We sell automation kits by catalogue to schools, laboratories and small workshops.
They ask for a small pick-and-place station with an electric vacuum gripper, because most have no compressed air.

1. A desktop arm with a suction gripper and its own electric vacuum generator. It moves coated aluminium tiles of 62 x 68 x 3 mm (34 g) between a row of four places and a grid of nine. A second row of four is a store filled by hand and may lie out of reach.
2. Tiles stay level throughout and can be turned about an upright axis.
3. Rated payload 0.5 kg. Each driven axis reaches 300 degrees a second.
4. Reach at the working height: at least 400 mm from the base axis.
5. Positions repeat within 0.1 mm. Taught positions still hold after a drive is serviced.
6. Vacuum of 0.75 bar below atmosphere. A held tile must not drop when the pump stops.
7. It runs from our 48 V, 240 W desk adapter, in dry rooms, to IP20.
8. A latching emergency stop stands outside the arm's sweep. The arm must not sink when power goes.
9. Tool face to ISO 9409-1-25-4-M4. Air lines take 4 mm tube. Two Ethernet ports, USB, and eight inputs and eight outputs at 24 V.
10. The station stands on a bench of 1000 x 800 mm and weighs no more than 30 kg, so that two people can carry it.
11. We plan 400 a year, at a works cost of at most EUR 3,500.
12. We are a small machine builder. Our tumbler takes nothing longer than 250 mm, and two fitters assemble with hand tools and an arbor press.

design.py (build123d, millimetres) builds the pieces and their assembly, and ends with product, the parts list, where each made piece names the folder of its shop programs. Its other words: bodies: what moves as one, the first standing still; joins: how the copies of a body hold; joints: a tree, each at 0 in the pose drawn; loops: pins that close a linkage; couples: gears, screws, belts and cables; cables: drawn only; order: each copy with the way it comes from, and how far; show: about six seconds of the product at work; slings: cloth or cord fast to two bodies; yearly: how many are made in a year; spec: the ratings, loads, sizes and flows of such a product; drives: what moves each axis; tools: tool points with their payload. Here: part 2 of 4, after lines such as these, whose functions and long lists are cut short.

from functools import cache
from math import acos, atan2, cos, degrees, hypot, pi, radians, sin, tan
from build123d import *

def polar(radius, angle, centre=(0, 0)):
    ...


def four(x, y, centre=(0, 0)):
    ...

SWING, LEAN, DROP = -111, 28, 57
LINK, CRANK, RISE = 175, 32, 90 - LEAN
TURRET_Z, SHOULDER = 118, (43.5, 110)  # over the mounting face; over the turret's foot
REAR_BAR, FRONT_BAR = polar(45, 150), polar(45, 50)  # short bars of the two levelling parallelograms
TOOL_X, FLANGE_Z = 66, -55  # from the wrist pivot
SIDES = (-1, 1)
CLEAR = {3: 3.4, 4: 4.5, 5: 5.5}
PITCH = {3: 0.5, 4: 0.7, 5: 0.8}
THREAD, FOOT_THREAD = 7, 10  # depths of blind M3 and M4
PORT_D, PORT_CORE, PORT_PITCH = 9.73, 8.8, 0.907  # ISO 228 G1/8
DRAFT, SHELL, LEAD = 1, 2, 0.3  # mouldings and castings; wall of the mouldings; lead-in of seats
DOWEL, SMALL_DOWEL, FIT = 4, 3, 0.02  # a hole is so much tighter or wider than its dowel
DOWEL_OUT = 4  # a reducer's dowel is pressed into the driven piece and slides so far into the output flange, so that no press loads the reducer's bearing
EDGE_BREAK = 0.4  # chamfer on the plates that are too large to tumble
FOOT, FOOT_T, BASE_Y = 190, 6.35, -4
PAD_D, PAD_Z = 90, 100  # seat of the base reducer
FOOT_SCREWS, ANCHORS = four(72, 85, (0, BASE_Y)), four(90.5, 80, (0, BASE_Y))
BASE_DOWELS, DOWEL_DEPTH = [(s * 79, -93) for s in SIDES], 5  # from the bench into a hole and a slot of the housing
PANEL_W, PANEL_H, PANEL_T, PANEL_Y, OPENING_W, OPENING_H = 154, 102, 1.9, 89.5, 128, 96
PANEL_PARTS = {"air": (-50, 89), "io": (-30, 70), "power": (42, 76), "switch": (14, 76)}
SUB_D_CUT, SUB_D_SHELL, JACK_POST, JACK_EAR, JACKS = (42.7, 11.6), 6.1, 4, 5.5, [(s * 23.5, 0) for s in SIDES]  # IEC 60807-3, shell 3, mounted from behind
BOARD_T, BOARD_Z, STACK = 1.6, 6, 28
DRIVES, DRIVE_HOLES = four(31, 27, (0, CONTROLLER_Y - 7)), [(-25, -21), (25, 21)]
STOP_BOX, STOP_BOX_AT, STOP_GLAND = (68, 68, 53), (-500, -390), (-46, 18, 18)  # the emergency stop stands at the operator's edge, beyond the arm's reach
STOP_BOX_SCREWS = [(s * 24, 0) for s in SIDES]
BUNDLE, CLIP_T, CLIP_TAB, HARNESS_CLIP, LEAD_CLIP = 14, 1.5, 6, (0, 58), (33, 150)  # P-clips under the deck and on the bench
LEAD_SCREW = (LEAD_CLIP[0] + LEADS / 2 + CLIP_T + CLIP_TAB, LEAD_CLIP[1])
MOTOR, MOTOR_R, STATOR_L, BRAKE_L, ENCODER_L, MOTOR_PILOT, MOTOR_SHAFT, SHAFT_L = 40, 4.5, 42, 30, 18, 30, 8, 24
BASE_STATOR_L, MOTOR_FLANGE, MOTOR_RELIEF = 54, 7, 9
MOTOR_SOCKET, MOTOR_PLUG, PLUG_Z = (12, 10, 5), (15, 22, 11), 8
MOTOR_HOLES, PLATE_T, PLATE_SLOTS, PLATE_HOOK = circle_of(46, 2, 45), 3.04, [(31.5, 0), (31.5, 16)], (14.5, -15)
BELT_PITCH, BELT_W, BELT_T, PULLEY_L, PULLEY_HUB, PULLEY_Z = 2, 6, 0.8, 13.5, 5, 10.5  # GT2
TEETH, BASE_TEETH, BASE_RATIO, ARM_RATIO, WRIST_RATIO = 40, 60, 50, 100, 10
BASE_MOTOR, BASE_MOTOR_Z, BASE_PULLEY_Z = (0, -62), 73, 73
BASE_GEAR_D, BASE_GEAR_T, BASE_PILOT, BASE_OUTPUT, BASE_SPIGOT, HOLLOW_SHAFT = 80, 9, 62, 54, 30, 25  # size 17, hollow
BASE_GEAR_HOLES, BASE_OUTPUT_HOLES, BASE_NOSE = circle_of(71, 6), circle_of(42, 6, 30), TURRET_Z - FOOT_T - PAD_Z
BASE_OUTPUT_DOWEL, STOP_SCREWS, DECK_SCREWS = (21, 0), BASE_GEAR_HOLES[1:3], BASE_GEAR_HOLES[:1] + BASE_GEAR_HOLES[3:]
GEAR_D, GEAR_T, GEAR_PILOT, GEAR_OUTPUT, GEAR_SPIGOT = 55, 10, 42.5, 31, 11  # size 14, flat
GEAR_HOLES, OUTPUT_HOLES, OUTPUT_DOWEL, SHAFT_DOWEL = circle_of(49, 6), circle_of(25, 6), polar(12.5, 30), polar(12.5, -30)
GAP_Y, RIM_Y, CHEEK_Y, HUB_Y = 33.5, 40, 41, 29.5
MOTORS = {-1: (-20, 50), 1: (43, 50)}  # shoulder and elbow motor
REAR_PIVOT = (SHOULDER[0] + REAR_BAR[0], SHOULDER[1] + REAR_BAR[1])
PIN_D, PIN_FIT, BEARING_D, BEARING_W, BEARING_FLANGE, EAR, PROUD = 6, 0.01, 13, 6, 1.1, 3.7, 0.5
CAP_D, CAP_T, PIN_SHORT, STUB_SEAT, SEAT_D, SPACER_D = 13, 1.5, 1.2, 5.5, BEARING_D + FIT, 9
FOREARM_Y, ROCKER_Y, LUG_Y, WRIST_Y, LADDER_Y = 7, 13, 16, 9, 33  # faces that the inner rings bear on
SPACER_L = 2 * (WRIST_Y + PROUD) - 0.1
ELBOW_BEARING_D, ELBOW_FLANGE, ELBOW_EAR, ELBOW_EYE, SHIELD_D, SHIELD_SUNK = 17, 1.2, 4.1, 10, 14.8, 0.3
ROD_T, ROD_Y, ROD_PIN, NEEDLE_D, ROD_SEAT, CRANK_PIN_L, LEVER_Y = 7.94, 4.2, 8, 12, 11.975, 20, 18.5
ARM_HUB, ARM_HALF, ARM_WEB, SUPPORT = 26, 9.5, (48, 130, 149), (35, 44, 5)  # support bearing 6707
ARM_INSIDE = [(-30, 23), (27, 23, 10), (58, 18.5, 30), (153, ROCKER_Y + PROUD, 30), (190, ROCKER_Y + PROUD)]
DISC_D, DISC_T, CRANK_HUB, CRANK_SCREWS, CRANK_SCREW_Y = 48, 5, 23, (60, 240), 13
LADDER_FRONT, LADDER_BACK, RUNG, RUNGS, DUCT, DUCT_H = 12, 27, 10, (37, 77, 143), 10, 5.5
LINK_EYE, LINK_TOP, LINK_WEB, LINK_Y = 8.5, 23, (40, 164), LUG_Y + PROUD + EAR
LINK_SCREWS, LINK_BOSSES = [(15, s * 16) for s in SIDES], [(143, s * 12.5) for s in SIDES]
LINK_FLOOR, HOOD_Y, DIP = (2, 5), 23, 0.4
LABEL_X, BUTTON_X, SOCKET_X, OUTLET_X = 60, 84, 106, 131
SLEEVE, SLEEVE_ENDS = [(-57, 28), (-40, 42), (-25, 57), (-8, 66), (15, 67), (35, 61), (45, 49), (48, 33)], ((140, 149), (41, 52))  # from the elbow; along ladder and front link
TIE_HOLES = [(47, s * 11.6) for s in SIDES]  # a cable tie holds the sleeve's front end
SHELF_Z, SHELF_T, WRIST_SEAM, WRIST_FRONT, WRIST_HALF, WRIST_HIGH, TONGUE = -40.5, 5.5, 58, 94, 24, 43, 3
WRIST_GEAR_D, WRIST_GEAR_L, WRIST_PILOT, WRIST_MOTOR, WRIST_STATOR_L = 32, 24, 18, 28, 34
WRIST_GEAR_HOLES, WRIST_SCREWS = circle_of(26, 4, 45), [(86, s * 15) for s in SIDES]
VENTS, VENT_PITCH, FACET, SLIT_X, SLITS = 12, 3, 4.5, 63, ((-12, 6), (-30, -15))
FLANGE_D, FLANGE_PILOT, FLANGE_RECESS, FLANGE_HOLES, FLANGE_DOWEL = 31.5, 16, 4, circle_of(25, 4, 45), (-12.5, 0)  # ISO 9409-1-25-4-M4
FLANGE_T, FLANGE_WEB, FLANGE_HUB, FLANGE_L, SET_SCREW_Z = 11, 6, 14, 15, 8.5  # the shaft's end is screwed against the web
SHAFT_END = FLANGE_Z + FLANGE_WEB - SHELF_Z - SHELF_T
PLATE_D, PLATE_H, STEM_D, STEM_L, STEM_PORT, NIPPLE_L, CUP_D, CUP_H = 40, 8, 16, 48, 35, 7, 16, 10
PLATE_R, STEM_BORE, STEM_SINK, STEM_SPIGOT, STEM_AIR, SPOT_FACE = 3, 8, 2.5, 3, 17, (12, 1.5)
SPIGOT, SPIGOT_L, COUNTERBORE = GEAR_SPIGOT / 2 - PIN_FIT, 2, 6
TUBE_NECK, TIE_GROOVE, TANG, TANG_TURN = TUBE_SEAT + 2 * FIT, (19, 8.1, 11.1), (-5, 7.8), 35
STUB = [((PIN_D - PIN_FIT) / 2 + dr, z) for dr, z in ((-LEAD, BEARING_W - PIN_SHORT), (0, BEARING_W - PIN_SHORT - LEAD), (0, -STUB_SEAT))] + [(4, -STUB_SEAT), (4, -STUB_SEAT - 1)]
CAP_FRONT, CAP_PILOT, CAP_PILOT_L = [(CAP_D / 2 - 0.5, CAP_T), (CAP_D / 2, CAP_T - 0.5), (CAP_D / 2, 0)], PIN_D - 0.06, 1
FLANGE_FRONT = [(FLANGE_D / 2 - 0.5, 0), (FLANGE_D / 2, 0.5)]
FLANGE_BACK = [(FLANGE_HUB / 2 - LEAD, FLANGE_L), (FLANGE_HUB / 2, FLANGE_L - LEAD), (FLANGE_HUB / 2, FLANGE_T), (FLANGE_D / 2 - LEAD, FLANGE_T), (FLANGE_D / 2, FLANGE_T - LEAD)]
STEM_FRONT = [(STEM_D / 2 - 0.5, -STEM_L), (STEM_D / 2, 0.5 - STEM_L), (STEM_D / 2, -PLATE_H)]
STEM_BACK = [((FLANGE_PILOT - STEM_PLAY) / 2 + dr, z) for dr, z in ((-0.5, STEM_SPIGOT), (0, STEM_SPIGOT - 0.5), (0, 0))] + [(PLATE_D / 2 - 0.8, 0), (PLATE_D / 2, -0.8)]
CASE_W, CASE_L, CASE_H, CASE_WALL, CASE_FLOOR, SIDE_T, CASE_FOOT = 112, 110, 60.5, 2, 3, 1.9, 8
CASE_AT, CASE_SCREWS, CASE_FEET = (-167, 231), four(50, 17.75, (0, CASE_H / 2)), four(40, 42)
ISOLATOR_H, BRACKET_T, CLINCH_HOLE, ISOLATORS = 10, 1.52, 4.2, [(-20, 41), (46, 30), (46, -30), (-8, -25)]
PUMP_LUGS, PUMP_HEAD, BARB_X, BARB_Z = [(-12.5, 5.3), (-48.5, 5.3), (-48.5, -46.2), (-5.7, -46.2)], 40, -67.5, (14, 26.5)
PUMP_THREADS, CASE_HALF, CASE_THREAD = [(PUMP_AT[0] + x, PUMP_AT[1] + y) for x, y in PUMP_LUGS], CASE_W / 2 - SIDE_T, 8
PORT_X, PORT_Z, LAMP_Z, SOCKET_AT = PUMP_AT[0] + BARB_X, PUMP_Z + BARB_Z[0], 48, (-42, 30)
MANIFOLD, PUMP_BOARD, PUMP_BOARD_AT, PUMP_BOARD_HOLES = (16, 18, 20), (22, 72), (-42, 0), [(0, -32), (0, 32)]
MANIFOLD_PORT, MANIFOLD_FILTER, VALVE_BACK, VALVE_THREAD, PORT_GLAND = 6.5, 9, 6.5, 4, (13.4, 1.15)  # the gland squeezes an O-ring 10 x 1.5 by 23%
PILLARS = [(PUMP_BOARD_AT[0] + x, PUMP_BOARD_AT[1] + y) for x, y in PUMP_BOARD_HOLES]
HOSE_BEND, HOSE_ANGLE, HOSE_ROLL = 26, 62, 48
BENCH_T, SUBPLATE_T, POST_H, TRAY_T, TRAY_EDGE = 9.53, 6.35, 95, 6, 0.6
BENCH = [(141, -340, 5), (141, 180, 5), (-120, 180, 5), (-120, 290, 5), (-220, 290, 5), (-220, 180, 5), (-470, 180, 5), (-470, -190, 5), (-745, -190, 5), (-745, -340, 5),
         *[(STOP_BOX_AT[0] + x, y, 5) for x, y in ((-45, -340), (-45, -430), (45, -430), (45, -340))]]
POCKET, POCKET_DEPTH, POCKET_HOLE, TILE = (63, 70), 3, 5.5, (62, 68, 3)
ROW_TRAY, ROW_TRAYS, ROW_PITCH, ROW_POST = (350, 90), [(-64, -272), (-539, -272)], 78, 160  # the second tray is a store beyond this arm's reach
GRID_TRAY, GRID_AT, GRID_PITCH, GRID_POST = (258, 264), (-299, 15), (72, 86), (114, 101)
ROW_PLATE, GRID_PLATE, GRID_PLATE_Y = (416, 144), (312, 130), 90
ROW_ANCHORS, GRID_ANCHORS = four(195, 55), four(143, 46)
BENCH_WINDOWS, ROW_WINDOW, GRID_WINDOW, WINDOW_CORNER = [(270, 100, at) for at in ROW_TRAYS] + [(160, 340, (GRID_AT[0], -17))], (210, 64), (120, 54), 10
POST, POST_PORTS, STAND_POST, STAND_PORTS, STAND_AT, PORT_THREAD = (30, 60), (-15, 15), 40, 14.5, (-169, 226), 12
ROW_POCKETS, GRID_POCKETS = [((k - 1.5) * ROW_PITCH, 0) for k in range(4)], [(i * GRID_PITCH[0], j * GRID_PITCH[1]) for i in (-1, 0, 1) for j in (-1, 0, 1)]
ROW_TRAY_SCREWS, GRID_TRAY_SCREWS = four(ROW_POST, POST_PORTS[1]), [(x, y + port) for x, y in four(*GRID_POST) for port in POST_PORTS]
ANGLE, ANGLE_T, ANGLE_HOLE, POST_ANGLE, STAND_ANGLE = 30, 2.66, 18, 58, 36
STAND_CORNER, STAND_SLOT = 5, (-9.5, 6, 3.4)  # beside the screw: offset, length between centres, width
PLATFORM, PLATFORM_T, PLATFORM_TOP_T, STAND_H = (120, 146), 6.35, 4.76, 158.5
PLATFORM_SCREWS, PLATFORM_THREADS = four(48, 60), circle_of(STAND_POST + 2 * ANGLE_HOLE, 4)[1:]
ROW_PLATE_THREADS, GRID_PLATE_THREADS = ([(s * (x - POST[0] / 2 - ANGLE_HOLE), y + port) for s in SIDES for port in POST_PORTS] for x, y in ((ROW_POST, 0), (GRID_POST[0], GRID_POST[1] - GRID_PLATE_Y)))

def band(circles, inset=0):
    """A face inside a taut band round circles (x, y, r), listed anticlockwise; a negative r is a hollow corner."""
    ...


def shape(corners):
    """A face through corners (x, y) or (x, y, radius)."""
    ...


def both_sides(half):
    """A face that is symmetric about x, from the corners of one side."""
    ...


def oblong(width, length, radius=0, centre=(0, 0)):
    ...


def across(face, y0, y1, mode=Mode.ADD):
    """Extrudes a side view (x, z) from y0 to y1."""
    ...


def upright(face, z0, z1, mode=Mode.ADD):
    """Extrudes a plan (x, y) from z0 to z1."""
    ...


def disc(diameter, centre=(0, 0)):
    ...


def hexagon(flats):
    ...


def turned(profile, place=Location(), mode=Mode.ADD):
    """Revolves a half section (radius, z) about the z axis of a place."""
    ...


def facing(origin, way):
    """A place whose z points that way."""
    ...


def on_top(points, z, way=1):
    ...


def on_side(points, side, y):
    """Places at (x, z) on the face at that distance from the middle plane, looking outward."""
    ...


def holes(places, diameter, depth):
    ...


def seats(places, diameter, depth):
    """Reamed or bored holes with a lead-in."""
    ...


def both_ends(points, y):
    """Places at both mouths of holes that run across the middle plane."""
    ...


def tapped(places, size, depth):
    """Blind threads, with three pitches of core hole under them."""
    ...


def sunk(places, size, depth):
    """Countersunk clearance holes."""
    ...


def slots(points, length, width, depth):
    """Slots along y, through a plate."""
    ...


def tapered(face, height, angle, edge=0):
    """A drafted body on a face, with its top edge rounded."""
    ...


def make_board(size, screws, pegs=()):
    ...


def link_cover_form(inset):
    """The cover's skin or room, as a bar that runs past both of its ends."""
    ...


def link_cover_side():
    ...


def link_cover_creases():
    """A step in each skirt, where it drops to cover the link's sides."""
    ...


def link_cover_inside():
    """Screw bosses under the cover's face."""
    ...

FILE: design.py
def link_cover_outside():
    """Recesses and holes in the cover's face."""
    top = LINK_TOP + SHELL
    with BuildPart() as part:
        upright(oblong(13, 24, 1, (LABEL_X, 0)), top - 0.6, top + 1)
        upright(both_sides([(BUTTON_X - 10, 10, 9.9), (OUTLET_X + 7, 10, 20), (OUTLET_X + 24, 2.5, 2)]), top - DIP, top + 1)
        for x, diameter in ((BUTTON_X, 12.2), (SOCKET_X, 10.2), (OUTLET_X, 10.2)):
            upright(disc(diameter, (x, 0)), LINK_TOP, top + 1)
        for x, y in LINK_SCREWS:
            turned([(0, LINK_TOP), (1.7, LINK_TOP), (1.7, top - 0.7), (3, top - 0.7), (3, top + 1), (0, top + 1)], Pos(x, y))
    return part.part


def make_link_cover():
    with BuildPart() as part:
        add([link_cover_form(0), link_cover_creases()])
        add(link_cover_form(SHELL), mode=Mode.SUBTRACT)
        across(link_cover_side(), -30, 30, Mode.INTERSECT)
        add(link_cover_inside())
        add(link_cover_outside(), mode=Mode.SUBTRACT)
    return part.part


@cache
def sleeve_way():
    """The harness's bow over the elbow, from the ladder's duct to the front link's floor."""
    rear = [polar(LADDER_BACK - DUCT_H / 2, RISE + 90, polar(x - LINK, RISE, REAR_BAR)) for x in SLEEVE_ENDS[0]]
    front = [polar(LINK_FLOOR[1] + DUCT_H / 2, 90 - DROP, polar(x, -DROP, FRONT_BAR)) for x in SLEEVE_ENDS[1]]
    with BuildLine(Plane.XZ) as way:
        Line(*rear)
        Spline(rear[1], *SLEEVE, front[0], tangents=[polar(1, RISE), polar(1, -DROP)])
        Line(*front)
    return way.wire()


def make_cable_sleeve():
    way = sleeve_way()
    with BuildPart() as part:
        with BuildSketch(Plane(way @ 0, x_dir=(0, 1, 0), z_dir=way % 0)):
            RectangleRounded(2 * DUCT - 0.4, DUCT_H, 2)
            RectangleRounded(2 * DUCT - 1.2, DUCT_H - 0.8, 1.6, mode=Mode.SUBTRACT)
        sweep(path=way)
    return part.part


def make_cable_tie():
    (x, y), low, high = TIE_HOLES[1], LINK_FLOOR[0], LINK_FLOOR[1] + DUCT_H
    with BuildPart() as part:
        for grow, mode in ((1, Mode.ADD), (0, Mode.SUBTRACT)):
            extrude(Plane.YZ.offset(x) * oblong(2 * (y + grow) - 1, high - low + 2 * grow, grow + 0.5, (0, (low + high) / 2)), amount=1.25, both=True, mode=mode)
        upright(oblong(4.5, 4.5, 0.5, (x, 0)), high + 1, high + 4)
    return part.part


def pin_half(face):
    """Half the length of a pivot pin whose inner rings bear on faces so far from the middle."""
    return face + BEARING_W - PIN_SHORT


def make_pin(face):
    r, half = (PIN_D - PIN_FIT) / 2, pin_half(face)
    with BuildPart() as part:
        turned([(0, -half), (r - LEAD, -half), (r, LEAD - half), (r, half - LEAD), (r - LEAD, half), (0, half)])
        tapped(on_top([(0, 0)], half) + on_top([(0, 0)], -half, -1), 3, THREAD)
    return part.part


def make_elbow_pin():
    return make_pin(ROCKER_Y)


def make_link_pin():
    return make_pin(LUG_Y)


def make_wrist_pin():
    return make_pin(WRIST_Y)


def make_link_spacer():  # carries the caps' force from one lug of the wrist bracket to the other
    with BuildPart() as part:
        turned([(PIN_D / 2 + 0.05, -SPACER_L / 2), (SPACER_D / 2, -SPACER_L / 2), (SPACER_D / 2, SPACER_L / 2 - LEAD), (SPACER_D / 2 - LEAD, SPACER_L / 2), (PIN_D / 2 + 0.05 + LEAD, SPACER_L / 2), (PIN_D / 2 + 0.05, SPACER_L / 2 - LEAD)])
    return part.part


def make_stub_pin():  # z = 0 is the inner ring's inner face
    with BuildPart() as part:
        turned([(1.5, STUB[0][1]), *STUB, (1.5, STUB[-1][1])])
    return part.part


def make_pivot_cap():
    with BuildPart() as part:
        turned([(0, CAP_T), *CAP_FRONT, (CAP_PILOT / 2, 0), (CAP_PILOT / 2, -CAP_PILOT_L), (0, -CAP_PILOT_L)])
        sunk([Pos(0, 0, CAP_T)], 3, CAP_T + CAP_PILOT_L)
    return part.part


# Wrist and tool

def make_wrist_bracket():
    inner, outer, shelf = WRIST_Y + PROUD, WRIST_Y + PROUD + EAR, SHELF_Z + SHELF_T
    side = shape([(-10, -8, 9), (4, -23, 8), (32, -27, 3.5), (32, shelf, 3.5), (14, shelf), (14, SHELF_Z), (WRIST_SEAM - 0.2, SHELF_Z), (WRIST_SEAM - 0.2, 25), (34, 24, 20), (-10, 7, 9)])
    with BuildSketch() as lugs:
        add([side, band([(*FRONT_BAR, LINK_EYE), (26, 8, 6), (42, 12, 8)])])
        fillet([corner for corner in lugs.vertices() if 15 < corner.X < 50 and 15 < corner.Y < 26], 3.5)
    with BuildPart() as part:
        across(side, -WRIST_HALF, WRIST_HALF)
        across(lugs.face(), -LUG_Y, LUG_Y)
        upright(both_sides([(-12, outer), (10, outer, 20), (48, WRIST_HALF, 20), (60, WRIST_HALF)]), -50, 50, Mode.INTERSECT)
        upright(both_sides([(WRIST_SEAM - 5, WRIST_HALF - 3), (WRIST_FRONT - 2.5, WRIST_HALF - 3, 4)]), SHELF_Z, shelf)
        upright(oblong(2 * TONGUE, 2 * (WRIST_HALF - SHELL - 0.3), 0, (WRIST_SEAM, 0)), SHELF_Z, 24)  # locates the cover
        upright(both_sides([(-12, inner), (39, inner, 3), (46, 18, 8.5), (TOOL_X, 18)]), shelf, 50, Mode.SUBTRACT)
        seats(both_ends([(0, 0)], outer), SEAT_D, EAR)
        seats(on_side([FRONT_BAR], 1, LUG_Y), PIN_D, 2 * LUG_Y)
        seats(on_top([(TOOL_X, 0)], shelf), WRIST_PILOT, SHELF_T)
        holes(on_top([(TOOL_X + FLANGE_DOWEL[0], 0)], shelf), DOWEL + FIT, SHELF_T)  # for the zero pin
        sunk(on_top([(TOOL_X + x, y) for x, y in WRIST_GEAR_HOLES], SHELF_Z, -1), 3, SHELF_T)
        holes(on_top(WRIST_SCREWS, shelf), 3, SHELF_T)
    return part.part


def wrist_cover_form(inset):
    """The cover's skin or room; it is open toward the arm."""
    depth = WRIST_FRONT - WRIST_SEAM - inset
    lean, high = depth * tan(radians(DRAFT / 2)), WRIST_HIGH - inset
    with BuildPart() as form:
        across(shape([(WRIST_SEAM, -high), (WRIST_SEAM + depth, lean - high), (WRIST_SEAM + depth, high - 8 + 0.6 * inset), (WRIST_SEAM + depth - 13 + 0.75 * inset, high - lean), (WRIST_SEAM, high)]), -30, 30)
        upright(both_sides([(WRIST_SEAM, WRIST_HALF - inset), (WRIST_SEAM + depth, WRIST_HALF - inset - lean)]), -50, 50, Mode.INTERSECT)
        half, facet = WRIST_HALF - inset, FACET - 0.6 * inset
        section = shape([(-half - 9, -50), (half + 9, -50), (half + 9, high - facet - 9), (half - facet - 9, high + 9), (facet + 9 - half, high + 9), (-half - 9, high - facet - 9)])
        extrude(Plane.YZ.offset(WRIST_SEAM) * section, amount=depth, dir=(1, 0, 0), taper=DRAFT, mode=Mode.INTERSECT)
        fillet([edge for edge in form.edges() if edge.center().X > WRIST_SEAM + 1], 2.5 - inset)
    return form.part


def wrist_cover_pads():
    with BuildPart() as part:
        for x, y in WRIST_SCREWS:
            upright(shape([(x - 5, y - 3.2), (WRIST_FRONT - 1, y - 3.5), (WRIST_FRONT - 1, y + 3.5), (x - 5, y + 3.2)]), SHELF_Z - 1, SHELF_Z)
    return part.part


def wrist_cover_vents():
    with BuildPart() as part:
        for k in range(VENTS):
            y = (k - (VENTS - 1) / 2) * VENT_PITCH
            upright(both_sides([(WRIST_FRONT - 16, 0.7), (WRIST_FRONT + 1, 0.85)]).moved(Pos(0, y)), WRIST_HIGH - 6, WRIST_HIGH - 2.5)
    return part.part


def wrist_cover_slits():
    return [oblong(1.8, high - low, 0.6, (SLIT_X, (low + high) / 2)) for low, high in SLITS]


def wrist_cover_notch():
    return band([(WRIST_SEAM - 30, 0, 15.5), (TOOL_X, 0, 13)])


def make_wrist_cover():
    with BuildPart() as part:
        add(wrist_cover_form(0))
        add(wrist_cover_form(SHELL), mode=Mode.SUBTRACT)
        add(wrist_cover_pads())
        add(wrist_cover_vents(), mode=Mode.SUBTRACT)
        upright(wrist_cover_notch(), -WRIST_HIGH - 1, SHELF_Z, Mode.SUBTRACT)
        for slit in wrist_cover_slits():
            across(slit, -30, 30, Mode.SUBTRACT)
        holes(on_top(WRIST_SCREWS, SHELF_Z), CLEAR[3], 4)
    return part.part


def flange_threads():
    return [facing((*polar(FLANGE_D / 2, angle), SET_SCREW_Z), (*polar(1, angle), 0)) for angle in (0, -90)]


def make_tool_flange():  # z = 0 is the tool's face
    with BuildPart() as part:
        turned([(0, 0), *FLANGE_FRONT, *FLANGE_BACK[::-1], (0, FLANGE_L)])
        seats(on_top([(0, 0)], 0, -1), FLANGE_PILOT, FLANGE_RECESS)
        seats(on_top([(0, 0)], FLANGE_L), MOTOR_SHAFT, FLANGE_L - FLANGE_WEB)
        sunk(on_top([(0, 0)], FLANGE_RECESS, -1), 3, FLANGE_WEB - FLANGE_RECESS)
        holes(on_top(FLANGE_HOLES, FLANGE_T), 4, FLANGE_T)
        seats(on_top([FLANGE_DOWEL], 0, -1), DOWEL + FIT, FLANGE_T)
        holes(flange_threads(), 3, FLANGE_D / 2)
    return part.part


def make_suction_stem():  # z = 0 lies on the flange
    r, port = PLATE_D / 2, on_side([(0, -STEM_PORT)], -1, STEM_D / 2)
    with BuildPart() as part:
        turned([(0, -STEM_L), *STEM_FRONT, (r, -PLATE_H, PLATE_R), *STEM_BACK[::-1], (0, STEM_SPIGOT)])
        holes(on_top(FLANGE_HOLES, 0), CLEAR[4], PLATE_H)
        holes(on_top(FLANGE_HOLES, -PLATE_H, -1), STEM_BORE, STEM_SINK)
        holes(on_top([FLANGE_DOWEL], 0), DOWEL - FIT, PLATE_H)
        holes(on_top([(0, 0)], -STEM_L, -1), 5 - PITCH[5], STEM_AIR)
        holes(on_top([(0, 0)], -STEM_L, -1), 5, THREAD)
        holes(port, *SPOT_FACE)
        holes(port, 5 - PITCH[5], STEM_D / 2)
        holes(port, 5, SPOT_FACE[1] + VALVE_THREAD)
    return part.part


# Generator

def case_section():
    """The extruded case, with four screw ports."""
    with BuildSketch() as section:
        add(oblong(CASE_L, CASE_H, 2, (0, CASE_H / 2)))
        add(oblong(CASE_L - 2 * CASE_WALL, CASE_H - CASE_WALL - CASE_FLOOR, 1, (0, (CASE_H - CASE_WALL + CASE_FLOOR) / 2)), mode=Mode.SUBTRACT)
        for y, z in CASE_SCREWS:
            add(oblong(7.6, 7, 1, (y + (0.55 if y > 0 else -0.55), z)))
            add(disc(3 - PITCH[3], (y, z)), mode=Mode.SUBTRACT)
    return section.face()


def case_ports():
    return [facing((s * CASE_HALF, y, z), (s, 0, 0)) for s in SIDES for y, z in CASE_SCREWS]


def case_holes():
    """Places, diameter and depth: port and lamp."""
    return [(on_side([(PORT_X, PORT_Z)], -1, CASE_L / 2), 10, CASE_WALL), (on_side([(PORT_X, LAMP_Z)], -1, CASE_L / 2), 5, 10), (on_side([SOCKET_AT], 1, CASE_L / 2), 8.2, CASE_WALL),
            (on_side([(7 * k, CASE_H / 2) for k in range(5)], 1, CASE_L / 2), CLEAR[3], CASE_WALL), (on_top(ISOLATORS + PILLARS, 0, -1), CLEAR[3], CASE_FLOOR)]


def make_generator_case():
    with BuildPart() as part:
        extrude(Plane.YZ * case_section(), amount=CASE_HALF, both=True)
        holes(case_ports(), 3, CASE_THREAD)
        holes(on_top(CASE_FEET, CASE_FLOOR), 3, CASE_FLOOR)
        for hole in case_holes():
            holes(*hole)
    return part.part


def make_side_plate():
    with BuildPart() as part:
        upright(oblong(CASE_L, CASE_H, 2, (0, CASE_H / 2)), 0, SIDE_T)
        holes(on_top(CASE_SCREWS, SIDE_T), CLEAR[3], SIDE_T)
    return part.part


def make_pump_bracket():
    with BuildPart() as part:
        upright(shape([(-14, -30, 3), (51, -35, 3), (51, 45.5, 3), (-25, 45.5, 3), (-25, 35, 3), (-14, 30, 3)]), 0, BRACKET_T)
        upright(oblong(30, 56, 5, (15, 6)), 0, BRACKET_T, Mode.SUBTRACT)
        holes(on_top(ISOLATORS, BRACKET_T), CLEAR[3], BRACKET_T)
        holes(on_top(PUMP_THREADS, BRACKET_T), CLINCH_HOLE, BRACKET_T)
    return part.part


def manifold_side():
    return facing((-MANIFOLD[0] / 2, 0, VALVE_BACK - MANIFOLD[2]), (-1, 0, 0))


def make_manifold():  # z = 0 lies on the case's front wall
    width, height, depth = MANIFOLD
    with BuildPart() as part:
        upright(oblong(width, height), -depth, 0)
        holes([Location()], *PORT_GLAND)
        holes([Location()], PORT_D, MANIFOLD_PORT)
        holes([Location()], PORT_CORE, MANIFOLD_FILTER)
        holes([Location()], 5 - PITCH[5], depth)
        holes([manifold_side()], 5 - PITCH[5], width / 2)
        holes([manifold_side(), *on_top([(0, 0)], -depth, -1)], 5, VALVE_THREAD)
    return part.part


def make_generator_board():
    return make_board(PUMP_BOARD, PUMP_BOARD_HOLES)


# Bench, trays and stand

def t_slot(half, angle, along=0):
    """A slot 8 of a profile, in the face that lies so far from the axis and looks that way."""
    side = [(half + 1, 4), (half - 2.2, 4), (half - 2.2, 8), (half - 4.5, 8), (half - 9, 3.5)]
    return both_sides(side[::-1]).moved(Rot(0, 0, angle) * Pos(0, along))


def post_section():
    with BuildSketch() as section:
        add(oblong(*POST, 2))
        add([t_slot(POST[0] / 2, angle, y) for angle in (0, 180) for y in POST_PORTS] + [t_slot(POST[1] / 2, angle) for angle in (90, 270)], mode=Mode.SUBTRACT)
        add(shape([(12.5, -4.5, 1), (12.5, 4.5, 1), (9, 4.5, 1), (4, 9.5, 1), (-4, 9.5, 1), (-9, 4.5, 1), (-12.5, 4.5, 1), (-12.5, -4.5, 1), (-9, -4.5, 1), (-4, -9.5, 1), (4, -9.5, 1), (9, -4.5, 1)]), mode=Mode.SUBTRACT)
        add([disc(5 - PITCH[5], (0, y)) for y in POST_PORTS], mode=Mode.SUBTRACT)
    return section.face()


def make_tray_post():
    with BuildPart() as part:
        upright(post_section(), 0, POST_H)
        holes(on_top([(0, y) for y in POST_PORTS], POST_H), 5, PORT_THREAD)
    return part.part


def stand_section():
    with BuildSketch() as section:
        add(oblong(STAND_POST, STAND_POST, 3))
        add([t_slot(STAND_POST / 2, angle) for angle in (0, 90, 180, 270)], mode=Mode.SUBTRACT)
        add([disc(17)] + [disc(5 - PITCH[5], at) for at in four(STAND_PORTS, STAND_PORTS)], mode=Mode.SUBTRACT)
    return section.face()


def make_stand_post():
    with BuildPart() as part:
        upright(stand_section(), 0, STAND_H)
        holes(on_top(four(STAND_PORTS, STAND_PORTS), 0, -1), 5, PORT_THREAD)
    return part.part


def make_angle(width, screws):
    """An angle bracket: one leg lies on z = 0, the other on x = 0."""
    with BuildPart() as part:
        across(shape([(0, 0, 2 * ANGLE_T), (ANGLE, 0), (ANGLE, ANGLE_T), (ANGLE_T, ANGLE_T, ANGLE_T), (ANGLE_T, ANGLE), (0, ANGLE)]), -width / 2, width / 2)
        holes(on_top([(ANGLE_HOLE, y) for y in screws], ANGLE_T) + [facing((ANGLE_T, y, ANGLE_HOLE), (1, 0, 0)) for y in screws], CLEAR[5], ANGLE_T)
    return part.part


def make_post_bracket():
    return make_angle(POST_ANGLE, POST_PORTS)


def make_stand_bracket():
    offset, length, width = STAND_SLOT
    with BuildPart() as part:
        add(make_angle(STAND_ANGLE, [0]))
        fillet([edge for edge in part.edges() if abs(edge.length - ANGLE_T) < 0.01 and ANGLE - 0.01 < max(edge.center().X, edge.center().Z)], STAND_CORNER)
        ends = [ANGLE_HOLE + s * length / 2 for s in SIDES]
        upright(band([(x, offset, width / 2) for x in ends]), 0, ANGLE_T, Mode.SUBTRACT)
        extrude(Plane.YZ * band([(offset, z, width / 2) for z in ends]), amount=ANGLE_T, dir=(1, 0, 0), mode=Mode.SUBTRACT)
    return part.part


def make_tray(size, pockets, screws):
    with BuildPart() as part:
        upright(oblong(*size, 2), 0, TRAY_T)
        for at in pockets:
            upright(oblong(*POCKET, 3.5, at), TRAY_T - POCKET_DEPTH, TRAY_T, Mode.SUBTRACT)
        chamfer(part.faces().sort_by(Axis.Z)[-1].edges(), TRAY_EDGE)
        holes(on_top(pockets, TRAY_T), POCKET_HOLE, TRAY_T)
        sunk(on_top(screws, TRAY_T), 5, TRAY_T)
    return part.part


def make_row_tray():
    return make_tray(ROW_TRAY, ROW_POCKETS, ROW_TRAY_SCREWS)


def make_grid_tray():
    return make_tray(GRID_TRAY, GRID_POCKETS, GRID_TRAY_SCREWS)


def make_subplate(size, window, long_holes, round_holes, threads):
    with BuildPart() as part:
        upright(oblong(*size, 2), 0, SUBPLATE_T)
        upright(oblong(*window, WINDOW_CORNER), 0, SUBPLATE_T, Mode.SUBTRACT)
        chamfer(part.edges().filter_by(Plane.XY), EDGE_BREAK)
        slots(long_holes, 12, CLEAR[5], SUBPLATE_T)
        holes(on_top(round_holes, SUBPLATE_T), CLEAR[5], SUBPLATE_T)
        holes(on_top(threads, SUBPLATE_T), 5, SUBPLATE_T)
    return part.part


def make_row_plate():
    return make_subplate(ROW_PLATE, ROW_WINDOW, ROW_ANCHORS + four(80, 51), four(152, 56), ROW_PLATE_THREADS)


def make_grid_plate():
    return make_subplate(GRID_PLATE, GRID_WINDOW, GRID_ANCHORS + four(92, 46) + four(38, 46), four(114, 53), GRID_PLATE_THREADS)


PLATE_ANCHORS = [(cx + x, cy + y) for cx, cy in ROW_TRAYS for x, y in ROW_ANCHORS] + [(GRID_AT[0] + x, GRID_AT[1] + s * GRID_PLATE_Y + y) for s in SIDES for x, y in GRID_ANCHORS]
SPARE_HOLES, STOP_BOX_HOLES = [(x, -132) for x in (2, 48, 94)], [(STOP_BOX_AT[0] + x, STOP_BOX_AT[1] + y) for x, y in STOP_BOX_SCREWS]


def make_bench_plate():
    with BuildPart() as part:
        upright(shape(BENCH), 0, BENCH_T)
        for width, length, at in BENCH_WINDOWS:
            upright(oblong(width, length, WINDOW_CORNER, at), 0, BENCH_T, Mode.SUBTRACT)
        chamfer(part.edges().filter_by(Plane.XY), EDGE_BREAK)
        holes(on_top(PLATE_ANCHORS + SPARE_HOLES, BENCH_T), 5, BENCH_T)
        holes(on_top(ANCHORS + [LEAD_SCREW], BENCH_T), 4, BENCH_T)
        seats(on_top(BASE_DOWELS, BENCH_T), DOWEL - FIT, BENCH_T)
        sunk(on_top(STOP_BOX_HOLES, 0, -1), 4, BENCH_T)
        sunk(on_top(four(STAND_PORTS, STAND_PORTS, STAND_AT), 0, -1), 5, BENCH_T)
    return part.part


def make_platform():
    with BuildPart() as part:
        upright(oblong(*PLATFORM, 5), 0, PLATFORM_T)
        holes(on_top(PLATFORM_THREADS, PLATFORM_T), 5, PLATFORM_T)
        holes(on_top(PLATFORM_SCREWS, PLATFORM_T), CLEAR[3], PLATFORM_T)
    return part.part


def make_platform_top():
    with BuildPart() as part:
        upright(oblong(PLATFORM[0] - 2, PLATFORM[1] - 2, 5), 0, PLATFORM_TOP_T)
        holes(on_top(PLATFORM_SCREWS, PLATFORM_TOP_T), 3, PLATFORM_TOP_T)
    return part.part


def make_tile():
    with BuildPart() as part:
        upright(oblong(*TILE[:2], 3.5), 0, TILE[2])
    return part.part


# Bought parts

def revolved(profile, flats=None):
    """A round part from its half section; flats gives it a hexagon (across flats, from z, to z)."""
    with BuildPart() as part:
        turned(profile)
        if flats:
            with BuildSketch() as ring:
                add(hexagon(flats[0]))
                Circle(flats[0] / 2 - 1.2, mode=Mode.SUBTRACT)
            upright(ring.face(), *flats[1:])
    return part.part


def tube(outside, bore, z0, z1):
    return revolved([(bore / 2, z0), (outside / 2, z0), (outside / 2, z1), (bore / 2, z1)])


@cache
def make_screw(name):
    standard, size = name.split()
    d, length = map(int, size[1:].split("x")) if size[0] == "M" else map(float, size.split("x"))
    r, tip = d / 2, [(0, -length), (0.38 * d, -length), (d / 2, 0.12 * d - length)]
    profile, key, top = {
        "ISO4762": (tip + [(r, 0), (0.75 * d + 0.5, 0), (0.75 * d + 0.5, 0.9 * d), (0.65 * d + 0.5, d), (0, d)], r + 1, d),
        "ISO7380": (tip + [(r, 0), (0.95 * d, 0), (0.95 * d, 0.08 * d), (0.86 * d, 0.22 * d), (0.4 * d, 0.55 * d), (0, 0.55 * d)], r + 0.5, 0.55 * d),
        "ISO10642": (tip + [(r, -0.62 * d), (1.12 * d, 0), (0, 0)], r + 0.5, 0),
        "ISO4026": (tip + [(r, 0), (0, 0)], r, 0),
        "TAPPING": ([(0, -length), (0.3, -length), (r, 0.8 * d - length), (r, 0), (2.75, 0), (2.75, 1.4), (1.8, 2.4), (0, 2.4)], 2, 2.4)}[standard]
    with BuildPart() as part:
        turned(profile)
        upright(hexagon(key), top - 0.44 * d, top, Mode.SUBTRACT)
    return part.part


def make_standoff(length):
    with BuildPart() as part:
        upright(hexagon(5.5), 0, length)
        upright(disc(3), -6, 0)
        holes([Pos(0, 0, length)], 3, min(length - 1, 8))
    return part.part


def make_panel_nut(size):
    with BuildPart() as part:
        upright(hexagon(size + 3), 0, 2.5)
        holes([Pos(0, 0, 2.5)], size, 2.5)
    return part.part


def make_dowel(diameter, length):
    r, end = diameter / 2, diameter / 10
    return revolved([(0, 0), (r - end, 0), (r, end), (r, length - end), (r - end, length), (0, length)])


def make_crank_pin():  # z = 0 is its free end
    with BuildPart() as part:
        add(make_dowel(ROD_PIN, CRANK_PIN_L))
        tapped(on_top([(0, 0)], 0, -1), 5, 8)
    return part.part


def make_needle_bearing():  # drawn with its needles as one ring
    r, half = NEEDLE_D / 2, ROD_PIN / 2
    return revolved([(half + 0.015, -half), (r - 0.4, -half), (r, 0.4 - half), (r, half - 0.4), (r - 0.4, half), (half + 0.015, half)])


def make_clip(bundle):  # z = 0 lies on the face that it is screwed to
    r = bundle / 2 + CLIP_T
    with BuildPart() as part:
        across(disc(2 * r, (0, r)), -5, 5)
        upright(both_sides([(0, 5), (r + CLIP_TAB + 5, 5, 4.5)]), 0, CLIP_T)
        across(disc(bundle, (0, r)), -5, 5, Mode.SUBTRACT)
        holes(on_top([(r + CLIP_TAB, 0)], CLIP_T), CLEAR[4], CLIP_T)
    return part.part


def make_harness_tie():
    groove, low, high = TIE_GROOVE
    with BuildPart() as part:
        for grow, mode in ((1, Mode.ADD), (0, Mode.SUBTRACT)):
            upright((disc(groove + 2 * grow) & oblong(BUNDLE + 2 * grow + 20, 30, 0, (-10, 0))).face(), low + 0.25, high - 0.25, mode)
        upright(oblong(3, 4.5, 0.5, (BUNDLE / 2 + 2.4, 0)), low, high + 1.5)
    return part.part


def make_clinch_nut():
    return revolved([(1.5, -0.9), (CLINCH_HOLE / 2, -0.9), (CLINCH_HOLE / 2, 0), (3.15, 0), (3.15, 1.5), (1.5, 1.5)])


def make_inner_ring():
    return tube(8.2, PIN_D, 0, BEARING_W)


def make_outer_ring():
    r, top = BEARING_D / 2, BEARING_W - PROUD
    return revolved([(4.2, PROUD), (r - 0.15, PROUD), (r, PROUD + 0.15), (r, top - BEARING_FLANGE), (r + 1, top - BEARING_FLANGE), (r + 1, top), (4.2, top)])


def make_elbow_outer_ring():  # its shields lie under the faces, clear of the cap
    r, neck = ELBOW_BEARING_D / 2, BEARING_W - ELBOW_FLANGE
    with BuildPart() as part:
        turned([(4.2, 0), (r - LEAD, 0), (r, LEAD), (r, neck), (r + 1, neck), (r + 1, BEARING_W), (4.2, BEARING_W)])
        holes(on_top([(0, 0)], BEARING_W) + on_top([(0, 0)], 0, -1), SHIELD_D, SHIELD_SUNK)
    return part.part


def make_support_inner_ring():
    return tube(SUPPORT[0] + 3.4, SUPPORT[0], 0, SUPPORT[2])


def make_support_outer_ring():
    return tube(SUPPORT[1], SUPPORT[0] + 3.6, 0, SUPPORT[2])


def flatted(diameter, z0, z1):
    """Cuts the flat for a set screw on a shaft."""
    upright(oblong(2, diameter, 0, (diameter / 2 + 0.5, 0)), z0, z1, Mode.SUBTRACT)


def motor_socket(place):
    """The keyed socket for a motor's lead."""
    width, length, height = MOTOR_SOCKET
    extrude(place * Pos(0, 0, -1) * oblong(width, length, 1), amount=height + 1, dir=place.z_axis.direction)


def make_motor_plug():  # z = 0 lies on the motor, the lead leaves along y
    (width, length, height), (*plan, thick) = MOTOR_SOCKET, MOTOR_PLUG
    with BuildPart() as part:
        upright(oblong(*plan, 2), PLUG_Z - thick / 2, PLUG_Z + thick / 2)
        upright(oblong(width - 0.04, length - 0.04, 1), 0, height, Mode.SUBTRACT)
    return part.part


BASE_SOCKET = facing((MOTOR / 2, 0, 10 - BASE_STATOR_L), (1, 0, 0))
WRIST_SOCKET = facing((-WRIST_MOTOR / 2, 0, WRIST_GEAR_L + 10), (-1, 0, 0))


def make_servo_stator(length, socket=None):  # z = 0 is the flange
    with BuildPart() as part:
        upright(oblong(MOTOR, MOTOR, MOTOR_R), -MOTOR_FLANGE, 0)
        upright(oblong(MOTOR, MOTOR, MOTOR_RELIEF), -length, -MOTOR_FLANGE)
        upright(disc(MOTOR_PILOT), 0, 2.5)
        holes([Pos(0, 0, -8)], 23, length - 12)
        holes([Pos(0, 0, 2.5)], MOTOR_SHAFT + 0.1, length + 2.5)
        holes(on_top(MOTOR_HOLES, 0), 3, MOTOR_FLANGE)
        if socket:
            motor_socket(socket)
    return part.part

def make_servo_rotor(length):
    r = MOTOR_SHAFT / 2
    with BuildPart() as part:
        turned([(0, 0.2 - length), (r, 0.2 - length), (r, 4.2 - length), (11, 4.2 - length), (11, -8.2), (r, -8.2), (r, SHAFT_L - 0.5), (r - 0.5, SHAFT_L), (0, SHAFT_L)])
        flatted(MOTOR_SHAFT, PULLEY_Z - 2, SHAFT_L)
    return part.part


def make_servo_brake():
    with BuildPart() as part:
        upright(oblong(MOTOR, MOTOR, MOTOR_RELIEF), -BRAKE_L, 0)
    return part.part


def make_servo_encoder(socket=None):
    with BuildPart() as part:
        add(tapered(oblong(MOTOR - 1, MOTOR - 1, MOTOR_RELIEF), ENCODER_L, 2, 2))
        if socket:
            motor_socket(socket)
    return part.part


def pulley_radius(teeth):
    return teeth * BELT_PITCH / (2 * pi) - 0.254


def make_pulley(teeth, bore, flanged=False):  # only the motor's has flanges, so the belt slides onto the other
    r, hub, middle = pulley_radius(teeth), bore / 2 + 4.5, PULLEY_HUB + 0.8
    rim = [(r + 2, PULLEY_HUB), (r + 2, middle), (r, middle), (r, PULLEY_L - 0.8), (r + 2, PULLEY_L - 0.8), (r + 2, PULLEY_L)] if flanged else [(r, PULLEY_HUB), (r, PULLEY_L - 0.5), (r - 0.5, PULLEY_L)]
    with BuildPart() as part:
        turned([(bore / 2, 0), (hub, 0), (hub, PULLEY_HUB), *rim, (bore / 2, PULLEY_L)])
        with Locations((0, 0, (PULLEY_HUB + PULLEY_L) / 2)), PolarLocations(r - 0.2, teeth):
            Cylinder(0.55, PULLEY_L - PULLEY_HUB - 1.6 * flanged, mode=Mode.SUBTRACT)
        holes([facing((hub, 0, PULLEY_HUB / 2), (1, 0, 0))], 3, hub)
    return part.part


def make_belt(motor, axis, teeth):  # drawn without its teeth
    wheels = [(*motor, pulley_radius(TEETH)), (*axis, pulley_radius(teeth))]
    with BuildPart() as part:
        upright(band(wheels, -BELT_T), 0, BELT_W)
        upright(band(wheels), 0, BELT_W, Mode.SUBTRACT)
    return part.part


def make_circular_spline():  # z = 0 lies on the cheek, z points outward
    with BuildPart() as part:
        turned([(GEAR_OUTPUT / 2 + 0.05, -10), (GEAR_PILOT / 2 - 0.5, -10), (GEAR_PILOT / 2 - PIN_FIT, -9.5), (GEAR_PILOT / 2 - PIN_FIT, 0), (GEAR_D / 2, 0), (GEAR_D / 2, GEAR_T), (4.05, GEAR_T), (4.05, 7.2), (18, 7.2), (18, -3.1), (GEAR_OUTPUT / 2 + 0.05, -3.1)])
        holes(on_top(GEAR_HOLES, GEAR_T), CLEAR[3], GEAR_T)
    return part.part


def make_flexspline():  # with the output flange
    face = HUB_Y - CHEEK_Y
    with BuildPart() as part:
        turned([(0, face + 3), (GEAR_SPIGOT / 2, face + 3), (GEAR_SPIGOT / 2, face), (GEAR_OUTPUT / 2, face), (GEAR_OUTPUT / 2, -3), (17.9, -3), (17.9, 7.1), (17.3, 7.1), (17.3, -2), (0, -2)])
        holes(on_top(OUTPUT_HOLES, face, -1), 3, 7)
        seats(on_top([OUTPUT_DOWEL], face, -1), SMALL_DOWEL + FIT, DOWEL_OUT + 1)
    return part.part


def make_wave_generator():
    r = MOTOR_SHAFT / 2
    with BuildPart() as part:
        turned([(0, 1), (17.2, 1), (17.2, 7), (r, 7), (r, SHAFT_L - 0.5), (r - 0.5, SHAFT_L), (0, SHAFT_L)])
        flatted(MOTOR_SHAFT, PULLEY_Z, SHAFT_L)
    return part.part


def make_base_circular_spline():  # z = 0 lies under the deck
    pilot, output, shaft = BASE_PILOT / 2 - PIN_FIT, BASE_OUTPUT / 2 + 0.05, HOLLOW_SHAFT / 2 + 0.05
    with BuildPart() as part:
        turned([(shaft, -BASE_GEAR_T), (BASE_GEAR_D / 2, -BASE_GEAR_T), (BASE_GEAR_D / 2, 0), (pilot, 0), (pilot, 9), (pilot - 0.5, 9.5), (output, 9.5), (output, -0.1), (22, -0.1), (22, -7), (shaft, -7)])
        holes(on_top(BASE_GEAR_HOLES, 0), CLEAR[4], BASE_GEAR_T)
    return part.part


def make_base_flexspline():  # with the output flange
    spigot = BASE_SPIGOT / 2 - PIN_FIT
    with BuildPart() as part:
        turned([(9.5, 0), (21.3, 0), (21.3, -6.9), (21.9, -6.9), (21.9, 0), (BASE_OUTPUT / 2, 0), (BASE_OUTPUT / 2, BASE_NOSE), (spigot, BASE_NOSE), (spigot, BASE_NOSE + 1.5), (spigot - 0.5, BASE_NOSE + 2), (11, BASE_NOSE + 2), (11, BASE_NOSE - 2), (9.5, BASE_NOSE - 2)])
        holes(on_top(BASE_OUTPUT_HOLES, BASE_NOSE), 4, 10.5)
        seats(on_top([BASE_OUTPUT_DOWEL], BASE_NOSE), DOWEL + FIT, DOWEL_OUT + 2)
    return part.part


def make_base_wave_generator():
    r, end = HOLLOW_SHAFT / 2, BASE_PULLEY_Z - PAD_Z - 0.5
    with BuildPart() as part:
        turned([(9.5, end), (r, end), (r, -6.8), (21.2, -6.8), (21.2, -0.3), (9.5, -0.3)])
        flatted(HOLLOW_SHAFT, end, end + PULLEY_HUB + 1)
    return part.part


def make_wrist_gearbox():  # z = 0 lies on the shelf
    pilot = WRIST_PILOT / 2 - PIN_FIT
    with BuildPart() as part:
        turned([(4.05, -4), (pilot, -4), (pilot, 0), (WRIST_GEAR_D / 2, 0), (WRIST_GEAR_D / 2, WRIST_GEAR_L), (2.05, WRIST_GEAR_L), (2.05, 20), (12, 20), (12, 10), (4.05, 10)])
        holes(on_top(WRIST_GEAR_HOLES, 0, -1), 3, 6)
    return part.part


def make_wrist_output_shaft():  # with the planet carrier
    with BuildPart() as part:
        turned([(0, SHAFT_END), (4, SHAFT_END), (4, 10.1), (11.8, 10.1), (11.8, 19.9), (2.2, 19.9), (2.2, 13), (0, 13)])
        flatted(8, SHAFT_END, SHAFT_END + 6)
        holes(on_top([(0, 0)], SHAFT_END, -1), 3, THREAD)
    return part.part


def make_wrist_stator():
    with BuildPart() as part:
        upright(oblong(WRIST_MOTOR, WRIST_MOTOR, 6), WRIST_GEAR_L, WRIST_GEAR_L + WRIST_STATOR_L)
        holes([Pos(0, 0, WRIST_GEAR_L + WRIST_STATOR_L - 4)], 16, WRIST_STATOR_L - 8)
        holes([Pos(0, 0, WRIST_GEAR_L + WRIST_STATOR_L)], 4.1, WRIST_STATOR_L)
        motor_socket(WRIST_SOCKET)
    return part.part


def make_wrist_rotor():  # with the sun gear
    low, high = WRIST_GEAR_L + 4.2, WRIST_GEAR_L + WRIST_STATOR_L - 4.2
    return revolved([(0, 13.2), (2, 13.2), (2, low), (7.6, low), (7.6, high), (2, high), (2, high + 4), (0, high + 4)])


def make_wrist_encoder():
    return tapered(disc(WRIST_MOTOR - 2), 11, 2, 2)


def make_air_union():  # bulkhead, for tubes of 4
    return revolved([(1.4, -5), (2, -5), (2, -15), (4.5, -15), (4.5, -12), (5, -12), (5, 0), (5.5, 0), (5.5, 9), (4.5, 9), (4.5, 11), (2, 11), (2, 0), (1.4, 0)], (13, 0, 4))


def make_outlet_elbow():
    with BuildPart() as part:
        turned([(0, -9), (2, -9), (2, 0), (4.3, 0), (4.3, 9, 2), (0, 9)])
        across(disc(8, (0, 4.6)), 0, 7)
        holes(on_side([(0, 4.6)], 1, 7), 4, 8)
        holes([Pos(0, 0, 5)], 2.6, 14)
    return part.part


def make_socket(size):  # a round panel socket
    r = size / 2
    return revolved([(0, -14), (r - 2, -14), (r - 2, -9), (r, -9), (r, 0), (r + 1.5, 0), (r + 1.5, 2), (r, 2), (r, 6.5), (r - 1.2, 6.5), (r - 1.2, 1), (0, 1)])


def make_dust_cap():
    with BuildPart() as part:
        turned([(4.85, 2), (8.5, 2), (8.5, 10, 2), (0, 10), (0, 6.5), (4.85, 6.5)])
        upright(band([(0, 7, 2.5), (0, 17, 1.8)]), 6.8, 9)
    return part.part


def make_button_body():
    return revolved([(0, -15), (4.5, -15), (4.5, -10), (6, -10), (6, 0), (8.8, 0), (8.8, 5, 1), (0, 5)])


def make_button_cap():
    return revolved([(0, 5), (7, 5), (7, 8, 1.2), (0, 8)])


def make_power_switch():
    with BuildPart() as part:
        upright(oblong(21, 15), 0, 2)
        upright(oblong(19, 12.7), -11, 0)
        upright(oblong(7.8, 4.8), -17.1, -11)
        across(shape([(-8.3, 2), (8.3, 2), (8.3, 5.1), (-8.3, 3.1)]), -5, 5)
    return part.part


def make_stop_box():
    width, length, height = STOP_BOX
    with BuildPart() as part:
        add(tapered(oblong(width, length, 6), height, DRAFT, 3))
        turned([(0, 0), (5, 0), (7.5, -3), (7.5, -14), (0, -14)], facing(STOP_GLAND, (-1, 0, 0)))
        holes(on_top(STOP_BOX_SCREWS, 0, -1), 4, 8)
    return part.part


def make_stop_button():
    return revolved([(0, 0), (14, 0), (14, 20), (20, 22), (20, 31, 6), (0, 33)])


def make_io_socket():
    with BuildPart() as part:
        upright(oblong(53, 12.5, 1), -3, 0)
        upright(oblong(40, 10, 2), -9, -3)
        upright(oblong(38.4, 7.9, 2), 0, SUB_D_SHELL)
        holes(on_top(JACKS, 0), 3, 3)
    return part.part


def make_io_plug():
    face = PANEL_T + JACK_POST
    with BuildPart() as part:
        across(shape([(-27.5, face, 1), (27.5, face, 1), (27.5, 48, 6), (8, 66, 3), (-8, 66, 3), (-27.5, 48, 6)]), -8, 8)
        upright(oblong(39.9, 9.3, 2.6), 0.7, face)
        upright(oblong(38.96, 8.36, 2.2), 0, SUB_D_SHELL + 0.2, Mode.SUBTRACT)
        turned([(0, 66), (7, 66), (5.5, 80), (0, 80)])
        holes(on_top(JACKS, 66), COUNTERBORE, 66 - face - JACK_EAR)
        holes(on_top(JACKS, face + JACK_EAR), CLEAR[3], JACK_EAR)
    return part.part


def make_push_fitting():  # M5, for tube of 4
    return revolved([(1.2, -3.8), (2.5, -3.8), (2.5, 0), (4.2, 0), (4.2, 1.4), (4.8, 1.4), (4.8, 14), (3.4, 14), (3.4, 15.5), (4.4, 15.5), (4.4, 17.5), (2, 17.5), (2, 4), (1.2, 4)], (10, 1.5, 7))


def make_cup_adapter():
    return revolved([(1.3, -NIPPLE_L - 5), (3.8, -NIPPLE_L - 5), (3.8, -NIPPLE_L - 3), (2.8, -NIPPLE_L - 3), (2.8, -NIPPLE_L), (7.6, -NIPPLE_L), (7.6, -4.5), (6, -4.5), (6, -2.5), (7.6, -2.5), (7.6, 0), (2.5, 0), (2.5, 5), (1.4, 5), (1.4, 4.4), (1.8, 4.4), (1.8, 4), (1.3, 4)], (13, -4.5, -2.5))


def make_suction_cup():
    return revolved([(2.8, 0), (2.8, -3), (3.8, -3), (3.8, -5), (2, -5), (2, -6.5), (CUP_D / 2 - 1, -CUP_H), (CUP_D / 2, -CUP_H), (CUP_D / 2, 0.6 - CUP_H), (6.2, -7.3), (7, -6), (7, 0)])


def make_pump_crankcase():  # lying on its lugs
    with BuildPart() as part:
        upright(shape([(-6.5, 0), (-63, 0), (-63, -PUMP_HEAD), (-46, -PUMP_HEAD), (-46, -29), (-6.5, -29)]), 0, PUMP_HEAD)
        for x, y in PUMP_LUGS:
            upright(oblong(8, 12 if y > 0 else 26, 2, (x, y - 2 if y > 0 else y + 9)), 0, 2)
        holes(on_top(PUMP_LUGS, 2), CLEAR[3], 2)
    return part.part


def make_pump_head():
    with BuildPart() as part:
        upright(oblong(9, PUMP_HEAD, 0, (BARB_X, -PUMP_HEAD / 2)), 0, PUMP_HEAD)
        for z in range(11, 30, 3):
            upright(oblong(2, 28, 0, (BARB_X - 4.5, -PUMP_HEAD / 2)), z - 0.7, z + 0.7, Mode.SUBTRACT)
        for place in on_side([(BARB_X, z) for z in BARB_Z], -1, PUMP_HEAD):
            turned([(0, 0), (3.25, 0), (3.25, 8), (2.7, 12), (0, 12)], place)
            holes([place * Pos(0, 0, 12)], 3.5, 24)
    return part.part


def make_pump_motor():
    with BuildPart() as part:
        turned([(0, 0), (17.75, 0), (17.75, 50, 1), (6, 50), (6, 52.5), (1.5, 52.5), (1.5, 54), (0, 54)], facing((-26.5, -29, 20), (0, -1, 0)))
    return part.part


def make_isolator():
    return revolved([(0, 3.6), (1.5, 3.6), (1.5, 0), (4, 0), (4, ISOLATOR_H), (1.5, ISOLATOR_H), (1.5, ISOLATOR_H - 5), (0, ISOLATOR_H - 5)])


def make_board_pillar():
    return revolved([(1.5, 0), (2.5, 0), (2.5, 8), (1.5, 8)])


def make_port_seal():
    with BuildPart() as part:
        Torus(5.75, 0.75)
    return part.part


def make_check_valve():
    return revolved([(1.3, -3.5), (2.5, -3.5), (2.5, 0), (5, 0), (5, 6), (3.25, 6), (3.25, 10), (2.7, 13), (1.3, 13)])


def make_release_valve():
    return revolved([(0.75, -3.5), (2.5, -3.5), (2.5, 0), (5, 0), (5, 4), (6.5, 4), (6.5, 18, 1), (0, 18), (0, 4), (0.75, 4)])


def make_silencer():
    return revolved([(1.75, -5), (3.25, -5), (3.25, 0), (4.5, 0), (4.5, 6, 2), (0, 6), (0, 3.5), (1.75, 3.5)])


def make_port_fitting():  # G1/8, for hose of 8
    r = PORT_D / 2
    return revolved([(2.75, -7.5), (r, -7.5), (r, 0), (6.5, 0), (6.5, 11), (4, 11), (4, 3), (2.75, 3)], (14, 0, 6))


def make_port_collar():
    return revolved([(4, 11), (5.2, 11), (5.2, 13), (6.6, 13), (6.6, 18), (4, 18)])


def hose_end():
    return Pos(HOSE_BEND, 0, 20) * Rot(0, HOSE_ANGLE, 0) * Pos(-HOSE_BEND, 0, 7)


def make_port_hose():
    with BuildPart() as part:
        with BuildLine(Plane.XZ) as way:
            straight = Line((0, 3), (0, 20))
            bend = JernArc(straight @ 1, straight % 1, HOSE_BEND, -HOSE_ANGLE)
            Line(bend @ 1, (bend @ 1) + (bend % 1) * 7)
        with BuildSketch(Plane.XY.offset(3)):
            Circle(4)
            Circle(2.75, mode=Mode.SUBTRACT)
        sweep(path=way.line)
    return part.part


def make_tube_reducer():
    return revolved([(1.5, -6), (2.6, -6), (2.9, -4), (2.9, 0), (5.2, 0), (5.2, 10, 1), (2, 10), (2, 4), (1.5, 4)])


def make_reducer_collar():
    return revolved([(2, 10), (3.6, 10), (3.6, 16), (4.2, 16), (4.2, 19), (2, 19)])


def make_lamp():
    return revolved([(0, -13), (2.57, -13), (2.57, 0), (3.6, 0), (3.6, 1), (2.5, 1), (2.5, 3.5, 2), (0, 3.5)])


def make_rubber_foot():
    return revolved([(0, -CASE_FOOT), (6.5, -CASE_FOOT, 1), (7.5, 0), (1.5, 0), (1.5, CASE_FLOOR), (0, CASE_FLOOR)])


def make_slot_nut():  # slot 8; z = 0 is the profile's face
    with BuildPart() as part:
        across(shape([(3.8, -0.4), (3.8, -2.2), (7.6, -2.2), (7.6, -4.3), (5.4, -6.6), (-5.4, -6.6), (-7.6, -4.3), (-7.6, -2.2), (-3.8, -2.2), (-3.8, -0.4)]), -10, 10)
        holes([Location()], 5, 7)
    return part.part


def make_gusset():
    with BuildPart() as part:
        across(shape([(0, 0), (52, 0), (52, ANGLE_T), (ANGLE_T, ANGLE), (0, ANGLE)]), -14, 14)
        upright(oblong(60, 22, 0, (30 + ANGLE_T, 0)), ANGLE_T, ANGLE, Mode.SUBTRACT)
        holes(on_top([(ANGLE_HOLE, 0)], ANGLE_T) + [facing((ANGLE_T, 0, ANGLE_HOLE), (1, 0, 0))], CLEAR[5], ANGLE_T)
    return part.part


# Where each copy stands, and the body that carries it

MOUNT = Pos(0, 0, BENCH_T)
HOUSING = MOUNT * Pos(0, 0, FOOT_T)
TURRET = MOUNT * Pos(0, 0, TURRET_Z) * Rot(0, 0, SWING)
ELBOW = polar(LINK, RISE, SHOULDER)


def arm(point, angle=0):
    return TURRET * Pos(point[0], 0, point[1]) * Rot(0, -angle, 0)


UPPER, CRANKED, ROD = arm(SHOULDER, RISE), arm(SHOULDER, 180 - DROP), arm(polar(CRANK, 180 - DROP, SHOULDER), RISE)
LADDER, ROCKER, FOREARM = arm(REAR_PIVOT, RISE), arm(ELBOW), arm(ELBOW, -DROP)
FRONT, WRIST = arm((ELBOW[0] + FRONT_BAR[0], ELBOW[1] + FRONT_BAR[1]), -DROP), arm(polar(LINK, -DROP, ELBOW))
TOOL, WRIST_DRIVE = WRIST * Pos(TOOL_X, 0, FLANGE_Z), WRIST * Pos(TOOL_X, 0, SHELF_Z + SHELF_T)
FLIP = Rot(180, 0, 0)
PANEL = {name: HOUSING * on_side([at], 1, PANEL_Y + PANEL_T)[0] for name, at in PANEL_PARTS.items()}
HOOD = {x: FRONT * Pos(x, 0, LINK_TOP + SHELL - DIP) for x in (BUTTON_X, SOCKET_X, OUTLET_X)}

DRIVE_PLACES = [HOUSING * Pos(x, y, BOARD_Z + BOARD_T + STACK) * Rot(0, 0, 180 * (x < 0)) for x, y in DRIVES]  # shoulder, elbow, base, tool

# The three belt drives: base, shoulder, elbow
AXES, CARRIERS = ("base", "shoulder", "elbow"), ("frame", "turret", "turret")
SERVOS = [HOUSING * Pos(*BASE_MOTOR, BASE_MOTOR_Z)] + [TURRET * on_side([MOTORS[s]], s, CHEEK_Y)[0] * Rot(0, 0, 90 + 90 * s) for s in SIDES]
BASE_GEAR, GEARS = HOUSING * Pos(0, 0, PAD_Z), [TURRET * on_side([SHOULDER], s, CHEEK_Y)[0] for s in SIDES]
SHAFT_TURN = 180 - DROP + CRANK_SCREWS[0] - 90
SHAFT = TURRET * facing((SHOULDER[0], HUB_Y, SHOULDER[1]), (0, -1, 0)) * Rot(0, 0, SHAFT_TURN)
DISC = UPPER * facing((0, -ARM_INSIDE[0][1], 0), (0, 1, 0))
INPUTS = [HOUSING * Pos(0, 0, BASE_PULLEY_Z - PULLEY_Z)] + [gear * Rot(0, 0, -90 * s) for s, gear in zip(SIDES, GEARS)]
BELT_Z = PULLEY_Z + (PULLEY_HUB + PULLEY_L - BELT_W) / 2
